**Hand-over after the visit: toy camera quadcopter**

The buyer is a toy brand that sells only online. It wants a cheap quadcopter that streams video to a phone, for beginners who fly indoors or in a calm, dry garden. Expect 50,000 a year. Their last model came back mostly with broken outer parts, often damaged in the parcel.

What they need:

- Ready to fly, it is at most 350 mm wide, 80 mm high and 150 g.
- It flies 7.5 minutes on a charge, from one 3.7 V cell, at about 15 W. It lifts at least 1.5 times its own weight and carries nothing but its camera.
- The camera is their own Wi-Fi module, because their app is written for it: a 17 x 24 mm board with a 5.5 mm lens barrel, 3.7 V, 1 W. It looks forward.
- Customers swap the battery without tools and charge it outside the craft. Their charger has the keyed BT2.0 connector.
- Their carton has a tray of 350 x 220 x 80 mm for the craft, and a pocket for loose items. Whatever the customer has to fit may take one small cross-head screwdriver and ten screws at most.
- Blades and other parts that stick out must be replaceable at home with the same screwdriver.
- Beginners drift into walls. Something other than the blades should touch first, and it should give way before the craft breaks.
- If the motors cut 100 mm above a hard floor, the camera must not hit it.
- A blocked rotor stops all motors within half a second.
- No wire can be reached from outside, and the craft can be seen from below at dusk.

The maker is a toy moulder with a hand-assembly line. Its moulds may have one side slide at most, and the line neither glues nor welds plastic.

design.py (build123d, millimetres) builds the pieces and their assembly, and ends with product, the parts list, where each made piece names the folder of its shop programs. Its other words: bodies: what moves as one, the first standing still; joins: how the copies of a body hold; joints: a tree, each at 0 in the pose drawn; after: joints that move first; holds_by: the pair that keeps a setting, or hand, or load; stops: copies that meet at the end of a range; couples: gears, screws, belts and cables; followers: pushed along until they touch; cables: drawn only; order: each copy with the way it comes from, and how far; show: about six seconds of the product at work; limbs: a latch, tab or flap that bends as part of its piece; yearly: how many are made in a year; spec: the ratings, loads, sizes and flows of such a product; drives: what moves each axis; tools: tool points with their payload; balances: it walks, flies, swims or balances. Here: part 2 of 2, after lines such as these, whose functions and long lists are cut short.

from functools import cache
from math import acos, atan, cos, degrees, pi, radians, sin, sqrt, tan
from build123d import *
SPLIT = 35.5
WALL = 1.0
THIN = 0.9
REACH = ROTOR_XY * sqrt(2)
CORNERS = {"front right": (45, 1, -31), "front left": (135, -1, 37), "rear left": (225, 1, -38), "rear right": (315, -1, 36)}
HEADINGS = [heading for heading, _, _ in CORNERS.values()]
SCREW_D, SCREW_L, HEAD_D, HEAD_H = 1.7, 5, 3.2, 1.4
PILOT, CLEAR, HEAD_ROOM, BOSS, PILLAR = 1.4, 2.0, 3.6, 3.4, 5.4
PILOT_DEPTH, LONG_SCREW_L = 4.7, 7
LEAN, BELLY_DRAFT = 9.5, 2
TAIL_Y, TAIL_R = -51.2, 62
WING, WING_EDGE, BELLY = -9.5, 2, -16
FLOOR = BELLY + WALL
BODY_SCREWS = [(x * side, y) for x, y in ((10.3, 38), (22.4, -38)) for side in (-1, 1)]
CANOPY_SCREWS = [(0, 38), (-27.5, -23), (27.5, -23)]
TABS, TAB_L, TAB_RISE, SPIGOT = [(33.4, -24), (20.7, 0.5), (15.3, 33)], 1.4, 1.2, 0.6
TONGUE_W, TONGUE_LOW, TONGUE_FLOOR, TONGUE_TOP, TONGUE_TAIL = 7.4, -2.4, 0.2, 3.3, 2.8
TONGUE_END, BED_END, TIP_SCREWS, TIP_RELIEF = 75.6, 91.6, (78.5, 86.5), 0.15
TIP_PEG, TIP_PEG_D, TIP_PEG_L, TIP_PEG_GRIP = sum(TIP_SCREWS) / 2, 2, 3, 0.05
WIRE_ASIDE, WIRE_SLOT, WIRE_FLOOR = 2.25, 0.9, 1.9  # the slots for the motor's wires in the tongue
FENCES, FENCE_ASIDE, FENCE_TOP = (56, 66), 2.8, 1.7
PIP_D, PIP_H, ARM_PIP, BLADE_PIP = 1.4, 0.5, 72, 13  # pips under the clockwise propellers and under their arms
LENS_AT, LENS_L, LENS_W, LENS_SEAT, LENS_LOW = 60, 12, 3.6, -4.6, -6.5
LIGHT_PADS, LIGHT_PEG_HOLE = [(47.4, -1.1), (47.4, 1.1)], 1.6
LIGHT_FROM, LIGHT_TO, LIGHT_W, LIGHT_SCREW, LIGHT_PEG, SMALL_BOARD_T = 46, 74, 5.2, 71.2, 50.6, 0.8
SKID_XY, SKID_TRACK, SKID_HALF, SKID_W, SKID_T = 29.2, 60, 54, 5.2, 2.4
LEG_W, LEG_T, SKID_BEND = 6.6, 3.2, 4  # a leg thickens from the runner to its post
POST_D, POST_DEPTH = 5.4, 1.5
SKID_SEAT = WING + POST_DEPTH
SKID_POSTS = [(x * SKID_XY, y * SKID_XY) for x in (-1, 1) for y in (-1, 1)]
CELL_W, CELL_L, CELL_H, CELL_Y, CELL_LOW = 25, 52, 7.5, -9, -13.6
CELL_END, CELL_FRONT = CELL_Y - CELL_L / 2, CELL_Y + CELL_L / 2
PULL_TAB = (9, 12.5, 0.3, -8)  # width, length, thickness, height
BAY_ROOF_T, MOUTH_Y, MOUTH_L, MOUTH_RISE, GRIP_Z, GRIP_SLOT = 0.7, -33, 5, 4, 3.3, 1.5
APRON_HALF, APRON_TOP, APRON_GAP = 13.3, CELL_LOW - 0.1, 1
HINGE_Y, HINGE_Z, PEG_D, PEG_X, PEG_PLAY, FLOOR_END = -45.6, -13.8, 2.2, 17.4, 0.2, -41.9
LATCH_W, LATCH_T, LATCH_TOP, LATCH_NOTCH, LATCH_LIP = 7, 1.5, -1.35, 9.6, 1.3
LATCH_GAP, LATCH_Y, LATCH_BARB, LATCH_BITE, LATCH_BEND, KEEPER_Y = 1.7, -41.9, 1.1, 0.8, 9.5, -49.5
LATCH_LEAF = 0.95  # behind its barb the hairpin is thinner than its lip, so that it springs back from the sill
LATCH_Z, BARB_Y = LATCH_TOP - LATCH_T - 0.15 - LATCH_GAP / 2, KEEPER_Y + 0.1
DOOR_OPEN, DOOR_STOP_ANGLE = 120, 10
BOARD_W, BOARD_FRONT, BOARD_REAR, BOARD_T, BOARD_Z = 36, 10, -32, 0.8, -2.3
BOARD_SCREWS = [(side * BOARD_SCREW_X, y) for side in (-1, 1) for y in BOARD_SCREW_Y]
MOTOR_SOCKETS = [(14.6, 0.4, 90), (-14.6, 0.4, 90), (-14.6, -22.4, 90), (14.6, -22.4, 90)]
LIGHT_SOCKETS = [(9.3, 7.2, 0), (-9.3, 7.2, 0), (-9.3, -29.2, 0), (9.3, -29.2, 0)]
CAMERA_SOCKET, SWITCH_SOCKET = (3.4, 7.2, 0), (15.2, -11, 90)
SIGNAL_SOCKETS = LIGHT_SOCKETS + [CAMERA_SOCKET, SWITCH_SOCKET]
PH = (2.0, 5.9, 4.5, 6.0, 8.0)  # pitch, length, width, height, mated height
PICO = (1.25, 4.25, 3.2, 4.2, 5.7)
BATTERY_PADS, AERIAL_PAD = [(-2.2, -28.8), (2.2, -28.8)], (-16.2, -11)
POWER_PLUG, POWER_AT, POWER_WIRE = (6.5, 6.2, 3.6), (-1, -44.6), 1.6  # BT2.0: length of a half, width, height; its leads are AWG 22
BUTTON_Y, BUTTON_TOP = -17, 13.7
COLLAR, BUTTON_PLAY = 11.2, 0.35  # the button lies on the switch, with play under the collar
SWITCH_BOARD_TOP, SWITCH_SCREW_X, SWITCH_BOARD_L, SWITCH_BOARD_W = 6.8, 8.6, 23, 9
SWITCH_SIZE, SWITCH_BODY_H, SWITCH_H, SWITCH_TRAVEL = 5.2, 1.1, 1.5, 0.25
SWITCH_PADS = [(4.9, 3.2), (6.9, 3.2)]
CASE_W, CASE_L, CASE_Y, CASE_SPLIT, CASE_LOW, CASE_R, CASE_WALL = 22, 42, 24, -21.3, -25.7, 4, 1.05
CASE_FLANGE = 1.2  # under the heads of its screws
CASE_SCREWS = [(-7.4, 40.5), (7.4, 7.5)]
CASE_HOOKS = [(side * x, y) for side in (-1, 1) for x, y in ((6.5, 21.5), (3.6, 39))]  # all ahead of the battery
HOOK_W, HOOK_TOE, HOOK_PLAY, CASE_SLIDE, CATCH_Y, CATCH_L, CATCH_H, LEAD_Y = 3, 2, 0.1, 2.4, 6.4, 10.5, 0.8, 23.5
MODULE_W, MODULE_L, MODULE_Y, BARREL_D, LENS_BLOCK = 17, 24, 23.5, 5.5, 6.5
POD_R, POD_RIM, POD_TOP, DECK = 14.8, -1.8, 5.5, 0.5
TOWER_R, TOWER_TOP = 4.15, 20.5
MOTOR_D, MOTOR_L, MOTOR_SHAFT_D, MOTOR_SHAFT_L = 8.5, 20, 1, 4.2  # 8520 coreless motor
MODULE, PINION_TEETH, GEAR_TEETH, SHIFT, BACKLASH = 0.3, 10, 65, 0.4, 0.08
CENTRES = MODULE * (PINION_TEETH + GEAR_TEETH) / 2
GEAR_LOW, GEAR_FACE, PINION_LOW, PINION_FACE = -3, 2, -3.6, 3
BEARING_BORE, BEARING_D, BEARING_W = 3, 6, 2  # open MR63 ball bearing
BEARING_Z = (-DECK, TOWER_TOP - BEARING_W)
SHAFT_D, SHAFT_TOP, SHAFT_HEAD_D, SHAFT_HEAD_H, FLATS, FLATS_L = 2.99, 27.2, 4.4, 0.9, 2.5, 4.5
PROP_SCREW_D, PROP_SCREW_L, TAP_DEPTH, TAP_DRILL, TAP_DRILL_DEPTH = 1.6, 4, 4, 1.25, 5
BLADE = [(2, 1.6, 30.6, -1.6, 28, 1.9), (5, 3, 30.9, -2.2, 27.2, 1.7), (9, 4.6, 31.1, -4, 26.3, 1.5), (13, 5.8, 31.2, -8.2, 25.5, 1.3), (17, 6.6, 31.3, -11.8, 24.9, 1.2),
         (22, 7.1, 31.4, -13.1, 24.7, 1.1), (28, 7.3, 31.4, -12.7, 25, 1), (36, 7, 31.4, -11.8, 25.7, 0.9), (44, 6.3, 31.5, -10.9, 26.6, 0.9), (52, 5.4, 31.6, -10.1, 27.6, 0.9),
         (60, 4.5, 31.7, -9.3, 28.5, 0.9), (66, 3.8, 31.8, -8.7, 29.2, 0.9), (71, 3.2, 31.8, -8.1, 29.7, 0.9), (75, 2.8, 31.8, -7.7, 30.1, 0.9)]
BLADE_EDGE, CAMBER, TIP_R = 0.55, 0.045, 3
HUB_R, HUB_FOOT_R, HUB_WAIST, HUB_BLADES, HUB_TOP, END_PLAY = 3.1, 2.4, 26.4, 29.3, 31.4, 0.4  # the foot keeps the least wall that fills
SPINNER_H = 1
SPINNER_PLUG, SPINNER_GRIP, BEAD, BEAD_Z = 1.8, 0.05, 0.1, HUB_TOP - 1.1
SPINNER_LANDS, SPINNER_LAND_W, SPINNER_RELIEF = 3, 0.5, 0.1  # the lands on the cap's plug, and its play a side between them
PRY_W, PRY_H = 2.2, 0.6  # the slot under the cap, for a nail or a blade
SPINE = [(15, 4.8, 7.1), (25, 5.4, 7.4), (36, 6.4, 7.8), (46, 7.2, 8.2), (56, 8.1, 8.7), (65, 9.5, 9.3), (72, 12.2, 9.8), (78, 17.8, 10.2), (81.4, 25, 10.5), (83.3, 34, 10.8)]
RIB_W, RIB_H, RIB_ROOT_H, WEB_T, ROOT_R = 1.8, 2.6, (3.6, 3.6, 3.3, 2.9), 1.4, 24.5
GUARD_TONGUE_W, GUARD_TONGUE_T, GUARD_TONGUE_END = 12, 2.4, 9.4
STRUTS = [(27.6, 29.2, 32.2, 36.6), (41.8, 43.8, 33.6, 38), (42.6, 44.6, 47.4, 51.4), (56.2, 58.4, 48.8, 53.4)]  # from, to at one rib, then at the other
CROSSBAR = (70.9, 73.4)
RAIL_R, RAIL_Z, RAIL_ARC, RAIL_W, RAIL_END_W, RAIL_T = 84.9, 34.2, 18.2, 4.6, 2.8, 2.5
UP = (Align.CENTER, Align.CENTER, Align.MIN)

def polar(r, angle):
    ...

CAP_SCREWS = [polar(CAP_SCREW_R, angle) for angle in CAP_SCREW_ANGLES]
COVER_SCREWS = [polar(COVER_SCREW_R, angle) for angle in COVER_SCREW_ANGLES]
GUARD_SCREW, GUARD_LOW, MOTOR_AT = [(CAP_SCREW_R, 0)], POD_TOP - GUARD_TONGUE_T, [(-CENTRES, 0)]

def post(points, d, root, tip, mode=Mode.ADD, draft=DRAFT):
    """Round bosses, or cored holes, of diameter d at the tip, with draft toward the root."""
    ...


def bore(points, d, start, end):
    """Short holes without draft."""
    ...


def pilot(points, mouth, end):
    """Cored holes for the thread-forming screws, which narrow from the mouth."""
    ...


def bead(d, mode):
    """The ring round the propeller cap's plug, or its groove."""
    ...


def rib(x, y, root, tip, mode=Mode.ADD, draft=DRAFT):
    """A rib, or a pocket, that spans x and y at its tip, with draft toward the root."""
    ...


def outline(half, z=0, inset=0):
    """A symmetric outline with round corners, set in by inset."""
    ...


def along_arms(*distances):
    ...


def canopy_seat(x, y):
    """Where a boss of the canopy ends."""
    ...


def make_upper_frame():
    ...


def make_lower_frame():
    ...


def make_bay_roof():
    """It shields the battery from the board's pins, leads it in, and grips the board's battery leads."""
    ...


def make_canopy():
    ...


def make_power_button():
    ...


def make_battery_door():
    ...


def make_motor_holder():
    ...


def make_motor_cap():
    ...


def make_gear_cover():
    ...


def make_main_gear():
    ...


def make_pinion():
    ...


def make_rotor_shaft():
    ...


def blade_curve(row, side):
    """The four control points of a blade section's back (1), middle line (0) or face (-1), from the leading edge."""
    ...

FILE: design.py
@cache
def make_propeller_a():
    """The propeller that turns anticlockwise."""
    with BuildPart(mode=Mode.PRIVATE) as blade:
        for row in BLADE:
            with BuildSketch(Plane.YZ.offset(row[0])):
                with BuildLine():
                    back, face = (Bezier(*blade_curve(row, side)) for side in (1, -1))
                    Line(back @ 0, face @ 0)
                    Line(back @ 1, face @ 1)
                make_face()
        loft()
        tip, lead, _, trail, _, _ = BLADE[-1]
        with BuildSketch():
            with Locations((tip - 0.05, (lead + trail) / 2)):
                RectangleRounded(4 * TIP_R, lead - trail + 1, TIP_R, align=(Align.MAX, Align.CENTER))
            Rectangle(2 * (tip - TIP_R), tip)
        extrude(amount=2 * HUB_TOP, mode=Mode.INTERSECT)
    with BuildPart() as part:
        foot = TOWER_TOP + END_PLAY
        with BuildSketch(Plane.XZ):
            Polygon((0, foot), (HUB_FOOT_R - 0.1, foot), (HUB_FOOT_R, foot + 0.4), (HUB_FOOT_R + 0.1, HUB_WAIST - 3), (HUB_R - 0.04, HUB_WAIST), (HUB_R + 0.02, HUB_BLADES), (HUB_R - 0.02, HUB_TOP), (0, HUB_TOP), align=None)
        revolve(axis=Axis.Z)
        with PolarLocations(0, 2):
            add(blade.part)
        # The bore with the shaft's flats, and the recess for the screw
        post([(0, 0)], SHAFT_D + 0.07, foot, SHAFT_TOP - FLATS_L + 0.1, Mode.SUBTRACT)
        with BuildSketch(Plane.XY.offset(SHAFT_TOP)):
            Circle(SHAFT_D / 2 + 0.01)
            Rectangle(4, FLATS + 0.02, mode=Mode.INTERSECT)
        extrude(amount=-FLATS_L, taper=-0.55, mode=Mode.SUBTRACT)
        bore([(0, 0)], PROP_SCREW_D + 0.2, SHAFT_TOP, HUB_TOP)
        bore([(0, 0)], HEAD_ROOM, SHAFT_TOP + THIN, HUB_TOP + 1)
        bead(HEAD_ROOM + 0.02, Mode.SUBTRACT)
        rib((-PRY_W / 2, PRY_W / 2), (-HUB_R - 0.2, HUB_R + 0.2), HUB_TOP + 0.1, HUB_TOP - PRY_H, Mode.SUBTRACT, 5)
    return part.part


@cache
def make_propeller_b():
    """The propeller that turns clockwise."""
    with BuildPart() as part:
        add(make_propeller_a())
        mirror(about=Plane.XZ, mode=Mode.REPLACE)
        post([(-BLADE_PIP, 0), (BLADE_PIP, 0)], PIP_D, HUB_BLADES, HUB_BLADES - 0.7 - PIP_H, draft=10)
    return part.part


@cache
def make_propeller_cap():
    with BuildPart() as part:
        post([(0, 0)], 2 * HUB_R - 0.2, HUB_TOP, HUB_TOP + SPINNER_H, draft=5)
        fillet(part.edges().sort_by(Axis.Z)[-1], 0.6)
        post([(0, 0)], HEAD_ROOM + SPINNER_GRIP, HUB_TOP, HUB_TOP - SPINNER_PLUG, draft=0)
        chamfer(part.edges().sort_by(Axis.Z)[0], 0.3)
        bead(HEAD_ROOM + SPINNER_GRIP, Mode.ADD)
        # Plug and ring are relieved but for narrow lands, so that a finger pushes the cap home and spares the bearing under the hub
        with BuildSketch(Plane.XY.offset(HUB_TOP)):
            Circle(HUB_R)
            Circle(HEAD_ROOM / 2 - SPINNER_RELIEF, mode=Mode.SUBTRACT)
            with PolarLocations(HEAD_ROOM / 2, SPINNER_LANDS):
                Rectangle(HEAD_ROOM, SPINNER_LAND_W, mode=Mode.SUBTRACT)
        extrude(amount=-SPINNER_PLUG, mode=Mode.SUBTRACT)
        post([(0, 0)], 1.8, HUB_TOP + SPINNER_H, HUB_TOP - SPINNER_PLUG + THIN, Mode.SUBTRACT, 3)
    return part.part


def spine(shift=0):
    """Points along the guard's spine, moved square to it by shift, with their normals."""
    line = Edge.make_spline([Vector(r, z) for r, z, _ in SPINE], [Vector(1, 0), Vector(0.2, 1)])
    normals = [line.tangent_at(Vector(r, z)).rotate(Axis.Z, 90) for r, z, _ in SPINE]
    return [(Vector(r, z) + normal * shift, normal) for (r, z, _), normal in zip(SPINE, normals)]


@cache
def make_guard():
    with BuildPart(mode=Mode.PRIVATE) as one_rib:
        section = [(1, -0.25), (1, 0.25), (0.55, 1), (-0.55, 1), (-1, 0.25), (-1, -0.25), (-0.55, -1), (0.55, -1)]
        for (point, normal), (_, _, half), depth in zip(spine(), SPINE, RIB_ROOT_H + (RIB_H,) * len(SPINE)):
            plane = Plane((point.X, 0, point.Y), (0, 1, 0), (normal.Y, 0, -normal.X))
            with BuildSketch(Plane(Rot(0, 0, 90 - degrees(acos(half / point.X))) * plane.location)):
                Polygon(*[(a * RIB_W / 2, b * depth / 2) for a, b in section], align=None)
        loft()
    with BuildPart() as part:
        # Root plate, zigzag and crossbar lie in the surface that the spine sweeps round the rotor.
        with BuildSketch(Plane.XZ):
            with BuildLine():
                top, bottom = (Spline(*[point for point, _ in spine(side * WEB_T / 2)[first:8]]) for side, first in ((1, 0), (-1, 1)))
                lead = [(GUARD_TONGUE_END + 0.9, POD_TOP), (GUARD_TONGUE_END - 0.1, POD_TOP - 0.3), (GUARD_TONGUE_END - 0.1, GUARD_LOW + 0.5), (GUARD_TONGUE_END + 0.9, GUARD_LOW)]
                Polyline(top @ 0, *lead, (POD_R + 1, GUARD_LOW), bottom @ 0)
                Line(top @ 1, bottom @ 1)
            make_face()
        revolve(axis=Axis.Z)
        half = lambda u: SPINE[0][2] + (SPINE[4][2] - SPINE[0][2]) * (u - SPINE[0][0]) / (SPINE[4][0] - SPINE[0][0])
        with BuildSketch():
            Circle(CROSSBAR[1])
            Circle(CROSSBAR[0], mode=Mode.SUBTRACT)
            Circle(ROOT_R)
            Circle(POD_R + 0.1, mode=Mode.SUBTRACT)
            Polygon((0, -half(0)), (60, -half(60)), (80, -10.2), (80, 10.2), (60, half(60)), (0, half(0)), align=None, mode=Mode.INTERSECT)
            for a, b, c, d in STRUTS:
                Polygon((a, -half(a)), (b, -half(b)), (d, half(d)), (c, half(c)), align=None)
            with Locations((GUARD_TONGUE_END, 0)):
                RectangleRounded(9, GUARD_TONGUE_W, 1.5, align=(Align.MIN, Align.CENTER))
        extrude(amount=RAIL_Z, mode=Mode.INTERSECT)
        with BuildPart():
            add([one_rib.part, one_rib.part.mirror(Plane.XZ)])
            bore([(0, 0)], 2 * POD_R + 0.8, 0, RAIL_Z)
        with BuildPart() as rail:
            with BuildSketch(Plane.XY.offset(RAIL_Z - RAIL_T / 2)):
                with BuildLine():
                    outer, inner = (ThreePointArc(polar(RAIL_R + side * RAIL_END_W / 2, -RAIL_ARC), (RAIL_R + side * RAIL_W / 2, 0), polar(RAIL_R + side * RAIL_END_W / 2, RAIL_ARC)) for side in (1, -1))
                    TangentArc(outer @ 1, inner @ 1, tangent=outer % 1)
                    TangentArc(outer @ 0, inner @ 0, tangent=-(outer % 0))
                make_face()
            extrude(amount=RAIL_T)
            fillet(rail.edges().filter_by(Axis.Z, reverse=True), 0.9)
        bore(GUARD_SCREW, CLEAR, 0, RAIL_Z)
    return part.part


def skid_line(side=0):
    """The skid's back (1), middle (0) or underside (-1), seen from the tail: from the post, down the leg, to the runner."""
    top, low = WING + (side - 1) * LEG_T / 2, (side + 1) * SKID_T / 2 - SPLIT
    return [(SKID_XY - 6, top), (SKID_XY + 1.2 + 0.18 * side * LEG_T, top), (SKID_TRACK - 2.6 + 0.18 * side * SKID_T, low), (SKID_TRACK + 6, low)]


@cache
def make_skid():
    posts = SKID_POSTS[2:]
    with BuildPart() as part:
        with BuildSketch(Plane.XZ) as side_view:
            Polygon(*skid_line(-1), *reversed(skid_line(1)), align=None)
            fillet(side_view.vertices().filter_by(lambda v: SKID_XY < v.X < SKID_TRACK), SKID_BEND)
        extrude(amount=SKID_HALF + SKID_W, both=True)
        with BuildSketch(Plane.XY.offset(-SPLIT)):
            with BuildLine():
                way, edges = Vector(SKID_TRACK - SKID_XY, SKID_HALF - SKID_XY).normalized(), []
                for side in (1, -1):
                    start = Vector(posts[1]) + way.rotate(Axis.Z, 90) * side * LEG_W / 2
                    corner = start + way * (SKID_TRACK + side * SKID_W / 2 - start.X) / way.X
                    edges.append([start, corner, Vector(corner.X, -corner.Y), Vector(start.X, -start.Y)])
                    FilletPolyline(*edges[-1], radius=4.4 + 1.8 * side)
                TangentArc(edges[0][0], edges[1][0], tangent=-way)
                TangentArc(edges[0][3], edges[1][3], tangent=(-way.X, way.Y))
            make_face()
        extrude(amount=SPLIT, mode=Mode.INTERSECT)
        fillet(part.edges().filter_by(lambda e: sum(abs(f.normal_at(e @ 0.5).Z) < 0.01 for f in part.faces() if e in f.edges()) == 1), 0.8)
        # Posts that plug into the frame
        post(posts, POST_D, WING - LEG_T + 0.4, SKID_SEAT, draft=0)
        chamfer(part.edges().group_by(Axis.Z)[-1], 0.3)
        post(posts, HEAD_ROOM, WING - 8, SKID_SEAT - WALL, Mode.SUBTRACT)
        bore(posts, CLEAR, WING, SKID_SEAT)
    return part.part


@cache
def make_light_lens():
    with BuildPart() as part:
        with BuildSketch(Plane.XY.offset(LENS_SEAT)):
            SlotOverall(LENS_L - 0.2, LENS_W - 0.2)
        extrude(amount=LENS_LOW - LENS_SEAT)
        fillet(part.edges().group_by(Axis.Z)[0], 0.8)
        with BuildSketch(Plane.XY.offset(LENS_SEAT)):
            RectangleRounded(LENS_L + 2.4, LENS_W + 1.6, 1)
        extrude(amount=WALL)
        with BuildSketch(Plane.XY.offset(LENS_SEAT + WALL)):
            SlotOverall(LENS_L - 2.2, LENS_W - 2.2)
        extrude(amount=LENS_LOW - LENS_SEAT + 0.1, mode=Mode.SUBTRACT)
        for side in (-1, 1):
            rib((side * LENS_L / 2, side * (LENS_L / 2 + WALL)), (-1.4, 1.4), LENS_SEAT + WALL, -0.05)
    return part.part


CASE = [(CASE_W / 2, CASE_Y + CASE_L / 2, CASE_R), (CASE_W / 2, CASE_Y - CASE_L / 2, CASE_R)]


@cache
def case_skin(end, wall=0):
    """The outside of the camera case's half that ends at that height, or with a wall the room in it."""
    side = 1 if end > CASE_SPLIT else -1
    with BuildPart() as part:
        loft([outline(CASE, z, wall + side * (z - CASE_SPLIT) * tan(radians(BELLY_DRAFT))) for z in (CASE_SPLIT - side * wall, end - side * wall)], ruled=True)
        if side < 0:
            fillet(part.edges().group_by(Axis.Z)[0], 1.4 - wall)
    return part.part


def case_half(end):
    """What both halves have: the shell, ribs that grip the module's board, and half of the hole for the lens."""
    side = 1 if end > CASE_SPLIT else -1
    add(case_skin(end))
    add(case_skin(end, CASE_WALL), mode=Mode.SUBTRACT)
    for x in (-1, 1):
        for y in (MODULE_Y - 6, MODULE_Y + 2):
            rib((x * (MODULE_W / 2 - 1.4), x * (CASE_W / 2 - 1)), (y - CASE_WALL / 2, y + CASE_WALL / 2), end - side * WALL / 2, CASE_SPLIT + side * 0.5)
    with Locations((0, CASE_Y + CASE_L / 2, CASE_SPLIT)):
        Cylinder(BARREL_D / 2 + 0.1, 4, rotation=(90, 0, 0), mode=Mode.SUBTRACT)


def toe_windows(top, mode):
    """The holes under the toes of the case's hooks."""
    for x, y in CASE_HOOKS:
        rib((x - HOOK_W / 2, x + HOOK_W / 2), (y + WALL / 2, y + WALL / 2 + HOOK_TOE), BELLY - CASE_WALL - 0.2, top, mode, 0)


@cache
def make_camera_top():
    with BuildPart() as part:
        case_half(BELLY)
        post(CASE_SCREWS, BOSS + 0.1, BELLY - WALL / 2, CASE_SPLIT)
        pilot(CASE_SCREWS, CASE_SPLIT, CASE_SPLIT + PILOT_DEPTH - 0.3)
        toe_windows(BELLY, Mode.SUBTRACT)
        with BuildPart(mode=Mode.PRIVATE) as hook:
            with BuildSketch(Plane.YZ):
                Polygon((-WALL, -WALL - HOOK_PLAY), (0, -WALL - HOOK_PLAY), (0, 0), (HOOK_TOE - 0.5, 0), (HOOK_TOE, 0.25), (HOOK_TOE, WALL), (-WALL, WALL), align=None)
            extrude(amount=HOOK_W / 2, both=True)
        with Locations(*[(x, y + WALL / 2, FLOOR + HOOK_PLAY) for x, y in CASE_HOOKS]):
            add(hook.part)
        # A sprung tongue, whose barb clicks into the belly and has a ramp each way, and the hole for the plug
        with BuildSketch(Plane.XY.offset(BELLY)):
            with Locations((0, CATCH_Y - 0.8 + CATCH_L)):
                Rectangle(6, CATCH_L + 1, align=(Align.CENTER, Align.MAX))
                Rectangle(4, CATCH_L, align=(Align.CENTER, Align.MAX), mode=Mode.SUBTRACT)
            with Locations((0, LEAD_Y)):
                RectangleRounded(5.2, 4.2, 0.6)
        extrude(amount=-CASE_WALL, mode=Mode.SUBTRACT)
        with BuildSketch(Plane.YZ):
            Polygon((CATCH_Y - 0.8, BELLY), (CATCH_Y + 1.3, BELLY), (CATCH_Y + 0.2, BELLY + CATCH_H), (CATCH_Y - 0.3, BELLY + CATCH_H), align=None)
        extrude(amount=2, both=True)
    return part.part


@cache
def make_camera_bottom():
    with BuildPart() as part:
        case_half(CASE_LOW)
        with BuildPart():
            post(CASE_SCREWS, PILLAR + 0.4, CASE_LOW, CASE_SPLIT)
            for side in (-1, 1):
                y = MODULE_Y + side * (MODULE_L / 2 + 0.15)
                rib((-CASE_W / 2, -LENS_BLOCK / 2 - 1), (y, y + side * CASE_WALL), CASE_LOW, CASE_SPLIT)
            add(case_skin(CASE_LOW, THIN / 2), mode=Mode.INTERSECT)
        post(CASE_SCREWS, HEAD_ROOM, CASE_LOW, CASE_SPLIT - CASE_FLANGE, Mode.SUBTRACT)
        bore(CASE_SCREWS, CLEAR, CASE_LOW, CASE_SPLIT)
        with BuildSketch(Plane.XY.offset(CASE_LOW)):
            with Locations((0, MODULE_Y - 2)):
                with GridLocations(0, 3, 1, 5):
                    SlotOverall(9, 1.5)
        extrude(amount=CASE_WALL, mode=Mode.SUBTRACT)
    return part.part


@cache
def make_main_board():
    with BuildPart() as part:
        with BuildSketch():
            with Locations((0, (BOARD_FRONT + BOARD_REAR) / 2)):
                RectangleRounded(BOARD_W, BOARD_FRONT - BOARD_REAR, 2)
        extrude(amount=BOARD_T)
        bore(BOARD_SCREWS, CLEAR, 0, BOARD_T)
    return part.part


@cache
def make_switch_board():
    with BuildPart() as part:
        with BuildSketch():
            RectangleRounded(SWITCH_BOARD_L, SWITCH_BOARD_W, 1)
        extrude(amount=SMALL_BOARD_T)
        bore([(-SWITCH_SCREW_X, 0), (SWITCH_SCREW_X, 0)], CLEAR, 0, SMALL_BOARD_T)
    return part.part


@cache
def make_light_board():
    """Its origin lies over the middle of the lens."""
    with BuildPart() as part:
        with BuildSketch():
            with Locations(((LIGHT_FROM + LIGHT_TO) / 2 - LENS_AT, 0)):
                RectangleRounded(LIGHT_TO - LIGHT_FROM, LIGHT_W, 1)
        extrude(amount=SMALL_BOARD_T)
        bore([(LIGHT_SCREW - LENS_AT, 0)], CLEAR, 0, SMALL_BOARD_T)
        bore([(LIGHT_PEG - LENS_AT, 0)], LIGHT_PEG_HOLE, 0, SMALL_BOARD_T)
    return part.part


# Bought parts

@cache
def make_screw(length=SCREW_L):
    """Pan-head thread-forming screw with a cross recess."""
    with BuildPart() as part:
        with BuildSketch(Plane.XZ):
            Polygon((0, -length), (0.15, -length), (SCREW_D / 2, 1.4 - length), (SCREW_D / 2, 0), (HEAD_D / 2, 0), (HEAD_D / 2, 0.8), (1.1, HEAD_H), (0, HEAD_H), align=None)
        revolve(axis=Axis.Z)
        cross_recess(HEAD_H)
    return part.part


def cross_recess(top):
    with BuildSketch(Plane.XY.offset(top)) as cross:
        Rectangle(1.7, 0.45)
        Rectangle(0.45, 1.7)
    extrude(cross.sketch, -0.8, mode=Mode.SUBTRACT)


@cache
def make_propeller_screw():
    """ISO 7045 M1.6 x 4, with a nylon patch on its thread"""
    with BuildPart() as part:
        post([(0, 0)], HEAD_D, 0, 1.3, draft=0)
        chamfer(part.edges().sort_by(Axis.Z)[-1], 0.6)
        post([(0, 0)], PROP_SCREW_D, 0, -PROP_SCREW_L, draft=0)
        chamfer(part.edges().sort_by(Axis.Z)[0], 0.2)
        cross_recess(1.3)
    return part.part


@cache
def make_motor_can():
    """The can with its magnet, and the end cap with the brushes and the two leads' outlet."""
    with BuildPart() as part:
        Cylinder(MOTOR_D / 2, MOTOR_L, align=UP)
        chamfer(part.edges().filter_by(GeomType.CIRCLE), 0.3)
        post([(0, 0)], 3, 0, -0.6, draft=0)
        rib((-2.4, -0.6), (-0.9, 0.9), MOTOR_L, MOTOR_L + 0.9, draft=0)
        bore([(0, 0)], MOTOR_D - 1, 1, MOTOR_L - 3)
        bore([(0, 0)], MOTOR_SHAFT_D + 0.04, -1, MOTOR_L - 1)
    return part.part


@cache
def make_motor_armature():
    """The shaft, knurled for the pinion, with its self-supporting winding."""
    with BuildPart() as part:
        post([(0, 0)], MOTOR_SHAFT_D, -MOTOR_SHAFT_L, MOTOR_L - 1.1, draft=0)
        chamfer(part.edges().sort_by(Axis.Z)[0], 0.1)
        with Locations((0, 0, 0.4 - MOTOR_SHAFT_L)):
            with PolarLocations(MOTOR_SHAFT_D / 2 - 0.07, 6):
                Cylinder(0.1, PINION_FACE - 0.6, align=UP)
        post([(0, 0)], MOTOR_D - 1.4, 1.1, MOTOR_L - 3.1, draft=0)
    return part.part


@cache
def make_bearing_ring(outer):
    """The outer ring, or the inner ring with the row of balls, which runs in the other's groove."""
    face, land, row, groove = (BEARING_D / 2, 2.55, 2.72, 0.47) if outer else (BEARING_BORE / 2, 1.95, 2.68, 0.5)
    half = [(face, 0.1), (face + (-0.1 if outer else 0.1), 0), (land, 0), (land, groove), (row, groove)]
    with BuildPart() as part:
        with BuildSketch(Plane.XZ):
            Polygon(*half, *[(r, BEARING_W - z) for r, z in reversed(half)], align=None)
        revolve(axis=Axis.Z)
    return part.part


@cache
def make_battery():
    """The pouch, with the tab of tape that it is pulled out by."""
    width, length, thickness, z = PULL_TAB
    with BuildPart() as part:
        Box(CELL_W, CELL_L, CELL_H, align=UP)
        fillet(part.edges().filter_by(Axis.Y), 1.5)
        with BuildSketch(Plane.XY.offset(z - CELL_LOW)):
            with Locations((0, -CELL_L / 2)):
                RectangleRounded(width, 2 * length, 2)
        extrude(amount=thickness)
    return part.part


@cache
def make_power_plug(socket):
    """A half of the keyed BT2.0 pair; they meet at x = 0."""
    length, width, height = POWER_PLUG
    with BuildPart() as part:
        with Locations((-length / 2 if socket else length / 2, 0)):
            Box(length, width, height, align=UP)
        chamfer(part.edges().filter_by(Axis.X).group_by(Axis.Z)[-1], 0.8)
        with Locations(*[(-2, y, height / 2) for y in (-1.4, 1.4)]):
            Cylinder(0.5, 4, rotation=(0, 90, 0), mode=Mode.SUBTRACT if socket else Mode.ADD)
    return part.part


@cache
def make_socket(series):
    _, length, width, height, _ = series
    with BuildPart() as part:
        Box(length, width, height, align=UP)
        rib((0.5 - length / 2, length / 2 - 0.5), (0.5 - width / 2, width / 2 - 0.5), height, 1.2, Mode.SUBTRACT, 0)
        rib((-0.5, 0.5), (0, width), height, 2, Mode.SUBTRACT, 0)
    return part.part


@cache
def make_plug(series):
    _, length, width, height, mated = series
    with BuildPart() as part:
        rib((0.48 - length / 2, length / 2 - 0.48), (0.5 - width / 2, width / 2 - 0.5), 1.2, mated, draft=0)
        rib((-0.45, 0.45), (0, width / 2), 2.2, mated, draft=0)
        rib((-length / 2, length / 2), (0.5 - width / 2, width / 2 - 0.5), mated - 0.7, mated, draft=0)
    return part.part


@cache
def make_switch_body():
    with BuildPart() as part:
        Box(SWITCH_SIZE, SWITCH_SIZE, SWITCH_BODY_H, align=UP)
        chamfer(part.edges().filter_by(Axis.Z), 0.9)
        bore([(0, 0)], 2.1, SWITCH_BODY_H - 0.5 - SWITCH_TRAVEL, SWITCH_BODY_H)
    return part.part


@cache
def make_switch_plunger():
    with BuildPart() as part:
        post([(0, 0)], 2, SWITCH_BODY_H - 0.5, SWITCH_H, draft=0)
    return part.part


@cache
def make_camera_module():
    """The Wi-Fi board with its shield and its PicoBlade socket, the sensor block and the lens barrel."""
    front = MODULE_Y + MODULE_L / 2
    with BuildPart() as part:
        with Locations((0, MODULE_Y)):
            Box(MODULE_W, MODULE_L, 1)
        rib((-6, 6), (MODULE_Y - 9, MODULE_Y + 5), -0.5, -2.5, draft=0)
        with Locations((0, LEAD_Y, 0.5)):
            add(make_socket(PICO))
        with Locations((0, front + 2.5)):
            Box(LENS_BLOCK, 5, LENS_BLOCK)
        with BuildSketch(Plane.XZ.offset(-front - 5)):
            Circle(BARREL_D / 2)
        extrude(amount=front + 4.5 - CASE_Y - CASE_L / 2)
        with Locations((0, CASE_Y + CASE_L / 2 + 0.5)):
            Cylinder(1.6, 1, rotation=(90, 0, 0), mode=Mode.SUBTRACT)
    return part.part


# Places

FRAME = Pos(0, 0, SPLIT)
OVER = Rot(180, 0, 0)
ARMS = [FRAME * Rot(0, 0, heading) for heading in HEADINGS]
PODS = [place * Pos(REACH, 0) for place in ARMS]
MOTORS = [pod * Pos(-CENTRES, 0) for pod in PODS]
ROTORS = [pod * Rot(0, 0, blades - heading) for pod, (heading, _, blades) in zip(PODS, CORNERS.values())]
BOARD_TOP = BOARD_Z + BOARD_T


def on_board(x, y, turn):
    return FRAME * Pos(x, y, BOARD_TOP) * Rot(0, 0, turn)


def screws_up(place, points, z):
    """Screws that are driven from below, with their heads against the height z."""
    return [place * Pos(x, y, z) * OVER for x, y in points]


SWITCH = FRAME * Pos(0, BUTTON_Y, SWITCH_BOARD_TOP)
POWER = FRAME * Pos(*POWER_AT, APRON_TOP)
CAMERA_PLUG = FRAME * Pos(0, LEAD_Y, CASE_SPLIT + 0.5)

if __name__ == "__main__":
    screw, long_screw = make_screw(), make_screw(LONG_SCREW_L)
    assembly = Compound(children=[
        FRAME * make_lower_frame(),  # Lower frame-1
        FRAME * make_upper_frame(),  # Upper frame-1
        FRAME * make_canopy(),  # Canopy-1
        FRAME * Pos(0, BUTTON_Y) * make_power_button(),  # Power button-1
        FRAME * make_battery_door(),  # Battery door-1
        FRAME * make_bay_roof(),  # Bay roof-1
        *[FRAME * Rot(0, 0, turn) * make_skid() for turn in (0, 180)],  # Skid
        *[pod * make_motor_holder() for pod in PODS],  # Motor holder
        *[pod * make_motor_cap() for pod in PODS],  # Motor cap
        *[pod * make_gear_cover() for pod in PODS],  # Gear cover
        *[pod * make_guard() for pod in PODS],  # Guard
        *[motor * Pos(0, 0, DECK) * make_motor_can() for motor in MOTORS[0::2]],  # Motor can A
        *[motor * Pos(0, 0, DECK) * make_motor_can() for motor in MOTORS[1::2]],  # Motor can B
        *[motor * Pos(0, 0, DECK) * make_motor_armature() for motor in MOTORS[0::2]],  # Motor armature A
        *[motor * Pos(0, 0, DECK) * make_motor_armature() for motor in MOTORS[1::2]],  # Motor armature B
        *[motor * Rot(0, 0, 180) * make_pinion() for motor in MOTORS],  # Pinion
        *[pod * make_main_gear() for pod in PODS],  # Main gear
        *[rotor * make_rotor_shaft() for rotor in ROTORS],  # Rotor shaft
        *[pod * Pos(0, 0, z) * make_bearing_ring(True) for z in BEARING_Z for pod in PODS],  # Bearing outer ring
        *[pod * Pos(0, 0, z) * make_bearing_ring(False) for z in BEARING_Z for pod in PODS],  # Bearing inner ring
        *[rotor * make_propeller_a() for rotor in ROTORS[0::2]],  # Propeller A
        *[rotor * make_propeller_b() for rotor in ROTORS[1::2]],  # Propeller B
        *[rotor * Pos(0, 0, SHAFT_TOP + THIN) * make_propeller_screw() for rotor in ROTORS],  # Propeller screw
        *[rotor * make_propeller_cap() for rotor in ROTORS],  # Propeller cap
        *[place * Pos(LENS_AT, 0) * make_light_lens() for place in ARMS],  # Light lens
        *[place * Pos(LENS_AT, 0, SMALL_BOARD_T) * OVER * make_light_board() for place in ARMS],  # Light board
        FRAME * Pos(0, 0, BOARD_Z) * make_main_board(),  # Main board-1
        *[on_board(*at) * make_socket(PH) for at in MOTOR_SOCKETS],  # Motor socket
        *[on_board(*at) * make_plug(PH) for at in MOTOR_SOCKETS],  # Motor plug
        *[on_board(*at) * make_socket(PICO) for at in SIGNAL_SOCKETS],  # Signal socket
        *[place * make_plug(PICO) for place in [on_board(*at) for at in SIGNAL_SOCKETS] + [CAMERA_PLUG]],  # Signal plug
        SWITCH * Pos(0, 0, -SMALL_BOARD_T) * make_switch_board(),  # Switch board-1
        SWITCH * make_switch_body(),  # Switch body-1
        SWITCH * make_switch_plunger(),  # Switch plunger-1
        FRAME * Pos(0, CELL_Y, CELL_LOW) * make_battery(),  # Battery-1
        POWER * make_power_plug(True),  # Battery socket-1
        POWER * make_power_plug(False),  # Battery plug-1
        FRAME * make_camera_top(),  # Camera case top-1
        FRAME * make_camera_bottom(),  # Camera case bottom-1
        FRAME * Pos(0, 0, CASE_SPLIT) * make_camera_module(),  # Camera module-1
        *[place * screw for place in screws_up(FRAME, BODY_SCREWS, -SPIGOT - WALL)],  # Frame screw
        *[place * long_screw for place in screws_up(FRAME, along_arms(*TIP_SCREWS), TONGUE_LOW - WALL)],  # Arm screw
        *[place * screw for x, y in CANOPY_SCREWS for place in screws_up(FRAME, [(x, y)], canopy_seat(x, y) - THIN)],  # Canopy screw
        *[place * screw for place in screws_up(SWITCH, [(-SWITCH_SCREW_X, 0), (SWITCH_SCREW_X, 0)], -SMALL_BOARD_T)],  # Switch board screw
        *[FRAME * Pos(x, y, BOARD_TOP) * screw for x, y in BOARD_SCREWS],  # Main board screw
        *[place * Pos(LIGHT_SCREW, 0, SMALL_BOARD_T) * screw for place in ARMS],  # Light board screw
        *[place * screw for pod in PODS for place in screws_up(pod, CAP_SCREWS, -DECK)],  # Motor cap screw
        *[place * screw for pod in PODS for place in screws_up(pod, COVER_SCREWS, POD_RIM - WALL)],  # Gear cover screw
        *[place * long_screw for pod in PODS for place in screws_up(pod, GUARD_SCREW, GUARD_LOW - THIN)],  # Guard screw
        *[place * screw for place in screws_up(FRAME, SKID_POSTS, SKID_SEAT - WALL)],  # Skid screw
        *[place * screw for place in screws_up(FRAME, CASE_SCREWS, CASE_SPLIT - CASE_FLANGE)],  # Camera case screw
    ])


def copies(name, *numbers):
    return [f"{name}-{n}" for n in numbers]


def where(place, *point):
    return [round(v, 3) for v in (place * Pos(*point)).position]


def station(place, point, way):
    """A point of a wire, with its direction there."""
    return ["frame", where(place, *point), [round(v, 3) for v in (Rot(place.orientation) * Pos(*way)).position.normalized()]]


def wire(d, colour, *stations):
    return {"d": d, "finish": f"{colour} plastic", "through": [station(*s) for s in stations]}


def into_plug(at, series, pole):
    """Pole -1 is pin 1, the plus."""
    return on_board(*at), (pole * series[0] / 2, 0, series[4]), (0, 0, -1)

def motor_wire(k, pole):
    """Over the motor, down the duct, through its slot in the tongue, inside the fences along the arm, and to its plug."""
    (x, y, _), pod, place, hand = MOTOR_SOCKETS[k], PODS[k], ARMS[k], list(CORNERS.values())[k][1]
    side = 1 if x > 0 else -1
    v, top, bend = pole * side, DECK + MOTOR_L + 0.5, 2.7
    colour = {1: ("white", "black"), -1: ("red", "blue")}[hand][pole > 0]
    duct = [(pod, (-CENTRES - 2.4, v * 0.45, top), (-1, 0, 0))]
    for out, up in (polar(1, angle) for angle in (90, 135, 180)):
        duct.append((pod, (-17.3 + bend * (1 + out), v * 0.45, top - bend * (1 - up)), (-up, 0, out)))
    duct += [(pod, (-17.3, v * 0.45, 5.6), (0, 0, -1)), (pod, (-18.3, v * 1.3, 3.3), (-1, v * 0.8, -1))]
    slot = [(s, WIRE_ASIDE, WIRE_FLOOR + 0.45) for s in (TIP_SCREWS[1] + 2, TIP_PEG, TONGUE_END)]
    fenced = [(s, FENCE_ASIDE - 0.6, SMALL_BOARD_T + 0.5) for s in reversed(FENCES)]
    along = [(place, (s, v * aside, z), (-1, 0, 0)) for s, aside, z in (*slot, *fenced, (LIGHT_FROM, 0.6, 1.7))]
    if y > -10:
        inside = [(place, (25, v * 0.6, 0.5), (-1, 0, 0)), (FRAME, (side * (14.4 - pole * 0.6), 12 + pole * 0.4, 3.5), (0, -1, 1)),
                  (FRAME, (x - side * pole * 0.5, y + 3.6 + pole, 9), (0, -1, 0.1))]
    else:
        inside = [(FRAME, (side * 23, -26.2 + pole * 0.6, 4), (-side, 0.6, 0.9)), (FRAME, (x + side * 2.8, y + pole - 0.2, 9.1), (-side, 0.1, 0))]
    return wire(0.8, colour, *duct, *along, *inside, into_plug(MOTOR_SOCKETS[k], PH, pole))


def light_wire(k, pole):
    (x, y, _), place = LIGHT_SOCKETS[k], ARMS[k]
    side, (s, v) = (1 if x > 0 else -1), LIGHT_PADS[pole < 0]  # the board lies face down
    inside = [(place, (26, v * 0.4, -0.8), (-1, 0, 0.1)), (FRAME, (x + pole * PICO[0] / 2, y + 2.4, 6.4), (0, -1, 0))] if y > -10 else \
             [(FRAME, (side * 21, y - 0.6 + pole * side * 0.5, 0.8), (-side, 0, 0.5)), (FRAME, (x + pole * PICO[0] / 2 + side * 2.4, y + pole * side * 0.4, 6.4), (-side, 0, 0))]
    return wire(0.6, "red" if pole < 0 else "black", (place, (s, v, -0.3), (-1, 0, 0)), (place, (s - 3, v * 0.8, -0.4), (-1, 0, 0)), *inside, into_plug(LIGHT_SOCKETS[k], PICO, pole))


def laid(bend, *corners):
    """Points of a wire that runs straight from corner to corner, with bends of that radius."""
    path = Wire(FilletPolyline(*corners, radius=bend).edges())
    steps = round(2 * path.length / bend)
    return [(FRAME, tuple(path @ (k / steps)), tuple(path % (k / steps))) for k in range(steps + 1)]


def body_wires(pole):
    """One pole of the leads to the switch, the camera, the battery and the board. Each has slack to be unplugged, the switch's
    with the top shell lying beside the frame. A pillar takes a pull on the camera's lead, and the fork of the bay's roof one on the board's."""
    colour, (x, y), (pad_x, pad_y) = "red" if pole < 0 else "black", SWITCH_PADS[pole > 0], BATTERY_PADS[pole < 0]
    (front_x, front_y), (plug_x, plug_y), (length, _, height) = BODY_SCREWS[1], POWER_AT, POWER_PLUG
    pin, socket_top, plug_z, pair = pole * PICO[0] / 2, BOARD_TOP + PICO[4], APRON_TOP + height / 2, pole * 0.65
    switch_x, switch_y, camera_x, camera_y = SWITCH_SOCKET[0], SWITCH_SOCKET[1] + pin, CAMERA_SOCKET[0] + pin, CAMERA_SOCKET[1]
    under_switch = SWITCH_BOARD_TOP - SMALL_BOARD_T - 0.3
    to_switch = laid(2.1, (x, BUTTON_Y + y, under_switch), (x, -10, under_switch), (pin - 5.8, -6, 5.5), (pin - 5.8, 24 - pin, 5.5), (-pin, 24 - pin, 5.5),
                     (-pin, 2 - pin, 5.5), (9 - pin, 2 - pin, 6), (9 - pin, switch_y, 6.8), (switch_x, switch_y, 6.8), (switch_x, switch_y, socket_top))
    to_camera = laid(2.5, (pin, LEAD_Y, CASE_SPLIT + 0.5 + PICO[4]), (pin, LEAD_Y, pair - 9), (-9, LEAD_Y + 2, pair - 8), (-6, front_y - 5, pair - 7), (front_x - 5, front_y + 3.4, pair - 6),
                     (front_x + 3.4, front_y + 3.4, pair - 5.5), (front_x + 3.3, front_y - 2.5, pair - 5), (camera_x, front_y - 12, -2), (camera_x, camera_y + 7, 7.2), (camera_x, camera_y, 7.2), (camera_x, camera_y, socket_top))
    bend, apart = 3 * POWER_WIRE, pole * (POWER_WIRE / 2 + 0.05)
    lead_y, right, left = plug_y + apart, plug_x + length + 6.2 - apart, plug_x - length - 5.1
    from_cell = laid(bend, (right - 0.8, CELL_END, CELL_LOW + CELL_H / 2), (right, lead_y, plug_z), (plug_x + length, lead_y, plug_z))
    to_board = laid(bend, (plug_x - length, lead_y, plug_z), (left, lead_y, plug_z), (left, lead_y, GRIP_Z + 1), (pad_x, plug_y + 1.7 + apart, GRIP_Z), (pad_x, pad_y, GRIP_Z + 0.1), (pad_x, pad_y, BOARD_TOP))
    return [wire(0.6, colour, *to_switch), wire(0.7, colour, *to_camera), wire(POWER_WIRE, colour, *from_cell), wire(POWER_WIRE, colour, *to_board)]


def put(names, way, travel):
    return {"put": names, "from": way, "travel": travel}


ABOVE, BELOW, FOUR = [0, 0, 1], [0, 0, -1], (1, 2, 3, 4)


def handed(name, n):
    """The copy at corner n of a piece that has two hands: A drives an anticlockwise rotor, B a clockwise one."""
    return f"{name} {'BA'[n % 2]}-{(n + 1) // 2}"


def pod_steps(n):
    bearing = lambda k: copies("Bearing outer ring", k) + copies("Bearing inner ring", k)
    two = (2 * n - 1, 2 * n)
    return [{"group": f"shaft {n}", "steps": [{"put": copies("Rotor shaft", n)}, put(copies("Main gear", n), ABOVE, 34)]},
            {"group": f"motor {n}", "steps": [{"put": [handed("Motor can", n), handed("Motor armature", n)]}, put(copies("Pinion", n), BELOW, 6)]},
            {"group": f"pod {n}", "steps": [{"put": copies("Motor holder", n)}, put(bearing(n), BELOW, 6), put(bearing(n + 4), ABOVE, 6), put([f"@shaft {n}"], BELOW, 34), put([f"@motor {n}"], ABOVE, 26),
                                            put(copies("Motor cap", n), ABOVE, 30), put(copies("Motor cap screw", *two), BELOW, 10), put(copies("Gear cover", n), BELOW, 8), put(copies("Gear cover screw", *two), BELOW, 10)]}]


def moulded(folder, material, finish):
    return {"folder": folder, "material": material, "finish": finish}


BLACK, ORANGE = "#1c1c1c plastic", "#ff7410 plastic"
# A motor's hand is seen on the end of its shaft, which points down; with one gear stage it is also its rotor's hand seen from above.
MOTOR = "8520 coreless brushed DC motor 8.5 x 20, {}, 3.7 V 2.1 A, 39500 rpm at 1.2 mN m, with knurled shaft and AWG 28 leads, {}"
MOTOR_NAMES = {"A": MOTOR.format("CCW", "white and black"), "B": MOTOR.format("CW", "red and blue")}
BEARING = "open ball bearing MR63 3x6x2"
SWITCH_NAME = "tactile switch TL3342, 5.2 x 5.2 x 1.5, 1.6 N"
SCREW_NAMES = ("Frame", "Canopy", "Switch board", "Main board", "Light board", "Motor cap", "Gear cover", "Skid", "Camera case")
NAMED = list(enumerate(CORNERS, 1))

product = {
    "name": "Toy camera quadcopter drone",
    "yearly": 50000,
    "pieces": {
        "Lower frame": moulded("lower_frame", "ABS", BLACK),
        "Upper frame": moulded("upper_frame", "ABS", BLACK),
        "Canopy": moulded("canopy", "ABS", ORANGE),
        "Power button": moulded("power_button", "ABS", ORANGE),
        "Battery door": moulded("battery_door", "ABS", BLACK),
        "Bay roof": moulded("bay_roof", "PP", BLACK),
        "Skid": moulded("skid", "PP", ORANGE),
        "Guard": moulded("guard", "PP", ORANGE),
        "Motor holder": moulded("motor_holder", "ABS", BLACK),
        "Motor cap": moulded("motor_cap", "ABS", BLACK),
        "Gear cover": moulded("gear_cover", "ABS", BLACK),
        "Propeller A": moulded("propeller_a", "PP", BLACK),
        "Propeller B": moulded("propeller_b", "PP", BLACK),
        "Propeller cap": moulded("propeller_cap", "PP", BLACK),
        "Main gear": moulded("main_gear", "acetal (POM)", "white plastic"),
        "Pinion": moulded("pinion", "PA6", "#e6dfc8 plastic"),
        "Light lens": moulded("light_lens", "PC", "clear"),
        "Camera case top": moulded("camera_top", "ABS", BLACK),
        "Camera case bottom": moulded("camera_bottom", "ABS", BLACK),
        "Rotor shaft": {"folder": "rotor_shaft", "material": "cold-heading steel C10C", "finish": "blackened steel",
                        "threads": [{"male": False, "d": PROP_SCREW_D, "pitch": 0.35, "from": [0, 0, SHAFT_TOP], "to": [0, 0, SHAFT_TOP - TAP_DEPTH]}]},
        "Main board": {"folder": "main_board", "material": "FR4", "finish": "green plastic"},
        "Switch board": {"folder": "switch_board", "material": "FR4", "finish": "green plastic"},
        "Light board": {"folder": "light_board", "material": "FR4", "finish": "white plastic"},
        **{f"Motor can {hand}": {"bought": name, "material": "steel", "finish": "nickel", "grams": 4.2} for hand, name in MOTOR_NAMES.items()},
        **{f"Motor armature {hand}": {"bought": name, "material": "steel", "finish": "copper", "grams": 0.8} for hand, name in MOTOR_NAMES.items()},
        "Bearing outer ring": {"bought": BEARING, "material": "steel", "finish": "steel", "grams": 0.12},
        "Bearing inner ring": {"bought": BEARING, "material": "steel", "finish": "steel", "grams": 0.08},
        "Battery": {"bought": "lithium-polymer battery 752552, 3.7 V 0.78 Ah 20C, with protection board, thermistor and pull tab", "finish": "aluminium", "grams": 19},
        "Battery socket": {"bought": "BT2.0 keyed socket, 2 pins, 9 A, on AWG 22 leads", "material": "PA6", "finish": "white plastic", "grams": 0.2},
        "Battery plug": {"bought": "BT2.0 keyed plug, 2 pins, 9 A, on AWG 22 leads", "material": "PA6", "finish": "white plastic", "grams": 0.2},
        "Motor socket": {"bought": "JST B2B-PH-K socket, 2 pins, 2 A", "material": "PA6", "finish": "white plastic", "grams": 0.12},
        "Motor plug": {"bought": "JST PHR-2 keyed plug, 2 pins, 2 A", "material": "PA6", "finish": "white plastic", "grams": 0.08},
        "Signal socket": {"bought": "Molex PicoBlade 53047-0210 socket, 2 pins, 1 A", "material": "PA6", "finish": "#e6dfc8 plastic", "grams": 0.05},
        "Signal plug": {"bought": "Molex PicoBlade 51021-0200 keyed plug, 2 pins, 1 A", "material": "PA6", "finish": "#e6dfc8 plastic", "grams": 0.03},
        "Switch body": {"bought": SWITCH_NAME, "finish": "steel", "grams": 0.07},
        "Switch plunger": {"bought": SWITCH_NAME, "finish": "brass", "grams": 0.01},
        "Camera module": {"bought": "Wi-Fi camera module 1280 x 1080 with aerial, 3.7 V 1 W", "finish": "#20402a plastic", "grams": 3},
        "Propeller screw": {"bought": "ISO7045 M1.6x4 with locking patch"},
        **{f"{name} screw": {"bought": f"TAPPING {SCREW_D}x{LONG_SCREW_L}"} for name in ("Arm", "Guard")},
        **{f"{name} screw": {"bought": f"TAPPING {SCREW_D}x{SCREW_L}"} for name in SCREW_NAMES},
    },
    "bodies": {
        "frame": ["Lower frame-1"],
        **{f"{corner} rotor": [handed("Propeller", n), *copies("Bearing inner ring", n, n + 4), *[f"{name}-{n}" for name in ("Rotor shaft", "Main gear", "Propeller screw", "Propeller cap")]] for n, corner in NAMED},
        **{f"{corner} motor": [handed("Motor armature", n), f"Pinion-{n}"] for n, corner in NAMED},
        "door": ["Battery door-1"],
        "button": ["Power button-1"],
        "plunger": ["Switch plunger-1"],
    },
    "joins": [
        *[[f"Bearing outer ring-{n + level}", f"Motor holder-{n}", "press"] for n in FOUR for level in (0, 4)],
        *[[f"{a}-{n}", f"{b}-{n}", "press"] for n in FOUR for a, b in (("Main gear", "Rotor shaft"), ("Motor plug", "Motor socket"))],
        *[[f"{a}-{n}", handed(b, n), "press"] for n in FOUR for a, b in (("Pinion", "Motor armature"), ("Motor holder", "Motor can"), ("Propeller cap", "Propeller"))],
        *[[f"Motor holder-{n}", "Lower frame-1", "press"] for n in FOUR],
        *[[socket, "Main board-1", "solder"] for socket in copies("Motor socket", *FOUR) + copies("Signal socket", *range(1, 7))],
        *[[f"Signal plug-{n}", f"Signal socket-{n}", "press"] for n in range(1, 7)],
        ["Signal plug-7", "Camera module-1", "press"],
        ["Switch body-1", "Switch board-1", "solder"],
        ["Battery plug-1", "Battery socket-1", "press"],
        ["Battery-1", "Lower frame-1", "snap"],
        ["Camera case top-1", "Lower frame-1", "snap"],
    ],
    # The switch's own dome pushes the plunger and the button back
    "joints": [
        *[{"name": f"{corner} rotor", "type": "hinge", "on": "frame", "moves": f"{corner} rotor", "at": where(PODS[n - 1], 0, 0, TOWER_TOP / 2), "axis": ABOVE} for n, corner in NAMED],
        *[{"name": f"{corner} motor", "type": "hinge", "on": "frame", "moves": f"{corner} motor", "at": where(MOTORS[n - 1], 0, 0, MOTOR_L / 2), "axis": ABOVE} for n, corner in NAMED],
        {"name": "door", "type": "hinge", "on": "frame", "moves": "door", "at": where(FRAME, 0, HINGE_Y, HINGE_Z), "axis": [1, 0, 0], "range": [0, DOOR_OPEN], "after": {"latch": LATCH_BEND}, "holds_by": ["latch", "Upper frame-1"]},
        {"name": "button", "type": "slide", "on": "frame", "moves": "button", "at": where(SWITCH, 0, 0, SWITCH_H), "axis": BELOW, "range": [-BUTTON_PLAY, SWITCH_TRAVEL], "holds_by": "hand"},
        {"name": "plunger", "type": "slide", "on": "frame", "moves": "plunger", "at": where(SWITCH, 0, 0, SWITCH_H), "axis": BELOW, "range": [0, SWITCH_TRAVEL]},
    ],
    "followers": [{"joint": "plunger", "between": ["Switch plunger-1", "Power button-1"], "toward": -1}],
    "limbs": [{"name": "latch", "of": "Battery door-1", "box": [[-LATCH_W / 2 - 0.5, TAIL_Y - 2, LATCH_Z], [LATCH_W / 2 + 0.5, LATCH_Y, LATCH_TOP + LATCH_BARB + 0.2]],
               "at": where(FRAME, 0, LATCH_Y, LATCH_Z + (LATCH_GAP + LATCH_LEAF) / 2), "axis": [1, 0, 0], "range": [0, LATCH_BEND]}],
    "stops": [{"joint": "door", "at": DOOR_OPEN, "between": ["Battery door-1", "Lower frame-1"]},
              {"joint": "button", "at": -BUTTON_PLAY, "between": ["Power button-1", "Canopy-1"]},
              {"joint": "plunger", "at": SWITCH_TRAVEL, "between": ["Switch plunger-1", "Switch body-1"]}],
    "couples": [{"follows": f"{corner} motor", "drive": f"{corner} rotor", "ratio": -GEAR_TEETH / PINION_TEETH, "between": [f"Pinion-{n}", f"Main gear-{n}"]} for n, corner in NAMED],
    # With these blades, and 15% lost in the gears and bearings, a rotor hovers at 4,000 rpm, 3.7 mN m and 1.25 A.
    # The speed is the motor's rated one over the gear ratio.
    "drives": [{"joint": f"{corner} rotor", "by": [handed("Motor can", n), handed("Motor armature", n)], "rated": 0.0045, "peak": 0.0063, "speed": 6000 * 6} for n, corner in NAMED],
    "tools": [{"on": "Camera module-1", "at": where(FRAME, 0, CASE_Y + CASE_L / 2, CASE_SPLIT), "payload_kg": 0}],
    "balances": True,
    # VBAT: the 3.7 V cell through the BT2.0 pair and AWG 22 leads (6 milliohms) to J1, 4 A in the hover and 8.5 A at the peak.
    # +3V0: regulator U4 from VBAT, 60 mA, for the controller U1, the inertial sensor U2 and the receiver U3 with its wire aerial, whose end is free.
    # Motors: VBAT and the low-side switches Q1 to Q4, by J2 to J5 and a pair of wires through each arm. No brakes or encoders.
    # Pin 1 is the plus of all four: J2 and J4 take the CCW motors A, J3 and J5 the CW motors B, as the board's legend says.
    # Each switch has a shunt of 20 milliohms in its source, which U1 reads. U1 holds each motor to 2 A, the rating of the plugs, and stops
    # all four when one draws that at under half of the pulse width for 0.2 s, as a blocked rotor does; its program is left out
    # Lights: VBAT, the resettable fuse F1 (0.2 A) and Q5, 4 x 18 mA, by J6 to J9.
    # Camera: VBAT, the resettable fuse F2 (0.5 A) and Q6, 0.3 A, by J10 and a lead with a plug at each end.
    # Power button: VBAT through 1k on the main board, by J11; it turns U4 on, and U1 holds it on until the next press. Without +3V0 the gate pull-downs stop all four motors.
    "cables": [
        *[lead(k, pole) for lead in (motor_wire, light_wire) for k in range(4) for pole in (-1, 1)],
        *body_wires(-1), *body_wires(1),
        wire(0.5, "grey", (FRAME, (*AERIAL_PAD, BOARD_TOP), (0, 0, 1)), (FRAME, (-19.5, -12, 2), (-1, -0.4, 0)), (FRAME, (-29, -19, -1), (-0.6, -1, -0.4)), (FRAME, (-23, -28, -5), (0.6, -1, 0))),
    ],
    "order": [
        *[step for n in FOUR for step in pod_steps(n)],
        {"group": "controller", "steps": [{"put": ["Main board-1"]}, put(copies("Motor socket", *FOUR) + copies("Signal socket", *range(1, 7)), ABOVE, 8)]},
        {"group": "switch", "steps": [{"put": ["Switch board-1"]}, put(["Switch body-1", "Switch plunger-1"], ABOVE, 5)]},
        {"group": "top", "steps": [{"put": ["Canopy-1"]}, put(["Power button-1"], BELOW, 14), put(["@switch"], BELOW, 12), put(copies("Switch board screw", 1, 2), BELOW, 12),
                                   put(["Upper frame-1"], BELOW, 14), put(copies("Canopy screw", 1, 2, 3), BELOW, 22)]},
        {"group": "camera", "steps": [{"put": ["Camera case bottom-1"]}, put(["Camera module-1"], ABOVE, 10), put(["Camera case top-1"], ABOVE, 10), put(copies("Camera case screw", 1, 2), BELOW, 12),
                                      put(["Signal plug-7"], ABOVE, 8)]},
        {"put": ["Lower frame-1"]},
        put(copies("Light lens", *FOUR), ABOVE, 10),
        put(copies("Light board", *FOUR), ABOVE, 6),
        put(copies("Light board screw", *FOUR), ABOVE, 8),
        put(["Bay roof-1"], ABOVE, 12),
        put(["@controller"], ABOVE, 8),
        put(copies("Main board screw", *FOUR), ABOVE, 14),
        # Each pod is pressed onto its peg, and its wires lie in the tongue's slots.
        *[put([f"@pod {n}"], ABOVE, 14) for n in FOUR],
        # Each plug comes on its lead, and the switch's goes in with the top shell lying beside the frame
        put(copies("Motor plug", *FOUR) + copies("Signal plug", *range(1, 7)), ABOVE, 10),
        put(["Battery-1"], [0, -1, 0], 72),
        put(["Battery socket-1"], [0, -1, 0], 16),
        {"put": ["Battery plug-1"], "path": [[4.5, 0, 0], [0, -16, 0]]},
        put(["Battery door-1"], ABOVE, 20),
        {"put": ["@top"], "path": [[0, 0, 40]]},
        put(copies("Frame screw", *FOUR) + copies("Arm screw", *range(1, 9)), BELOW, 22),
        # The camera's plug is drawn out through the belly and pushed into the module just before this step
        {"put": ["@camera"], "path": [[0, -CASE_SLIDE, 0], [0, 0, -8]]},
        put([handed("Propeller", n) for n in FOUR], ABOVE, 12),
        put(copies("Propeller screw", *FOUR), ABOVE, 10),
        put(copies("Propeller cap", *FOUR), ABOVE, 5),
        *[put([f"Guard-{n}"], [round(v, 4) for v in (*polar(1, heading), 0)], 10) for n, heading in zip(FOUR, HEADINGS)],
        put(copies("Guard screw", *FOUR), BELOW, 16),
        put(copies("Skid", 1, 2), BELOW, 10),
        put(copies("Skid screw", *FOUR), BELOW, 14),
    ],
    "show": [
        {"move": {"latch": LATCH_BEND}, "seconds": 0.2}, {"move": {"door": 100}, "seconds": 0.7}, {"move": {"door": 0}, "seconds": 0.7}, {"move": {"latch": 0}, "seconds": 0.2},
        {"move": {"button": SWITCH_TRAVEL}, "seconds": 0.2}, {"move": {"button": 0}, "light": True, "seconds": 0.2},
        {"move": {f"{corner} rotor": 2160 * hand for corner, (_, hand, _) in CORNERS.items()}, "seconds": 4, "steady": True},
    ],
    "spec": {"grams": 120, "volts": 3.7, "watts": 15, "run_hours": 0.125, "use": "toy"},
}
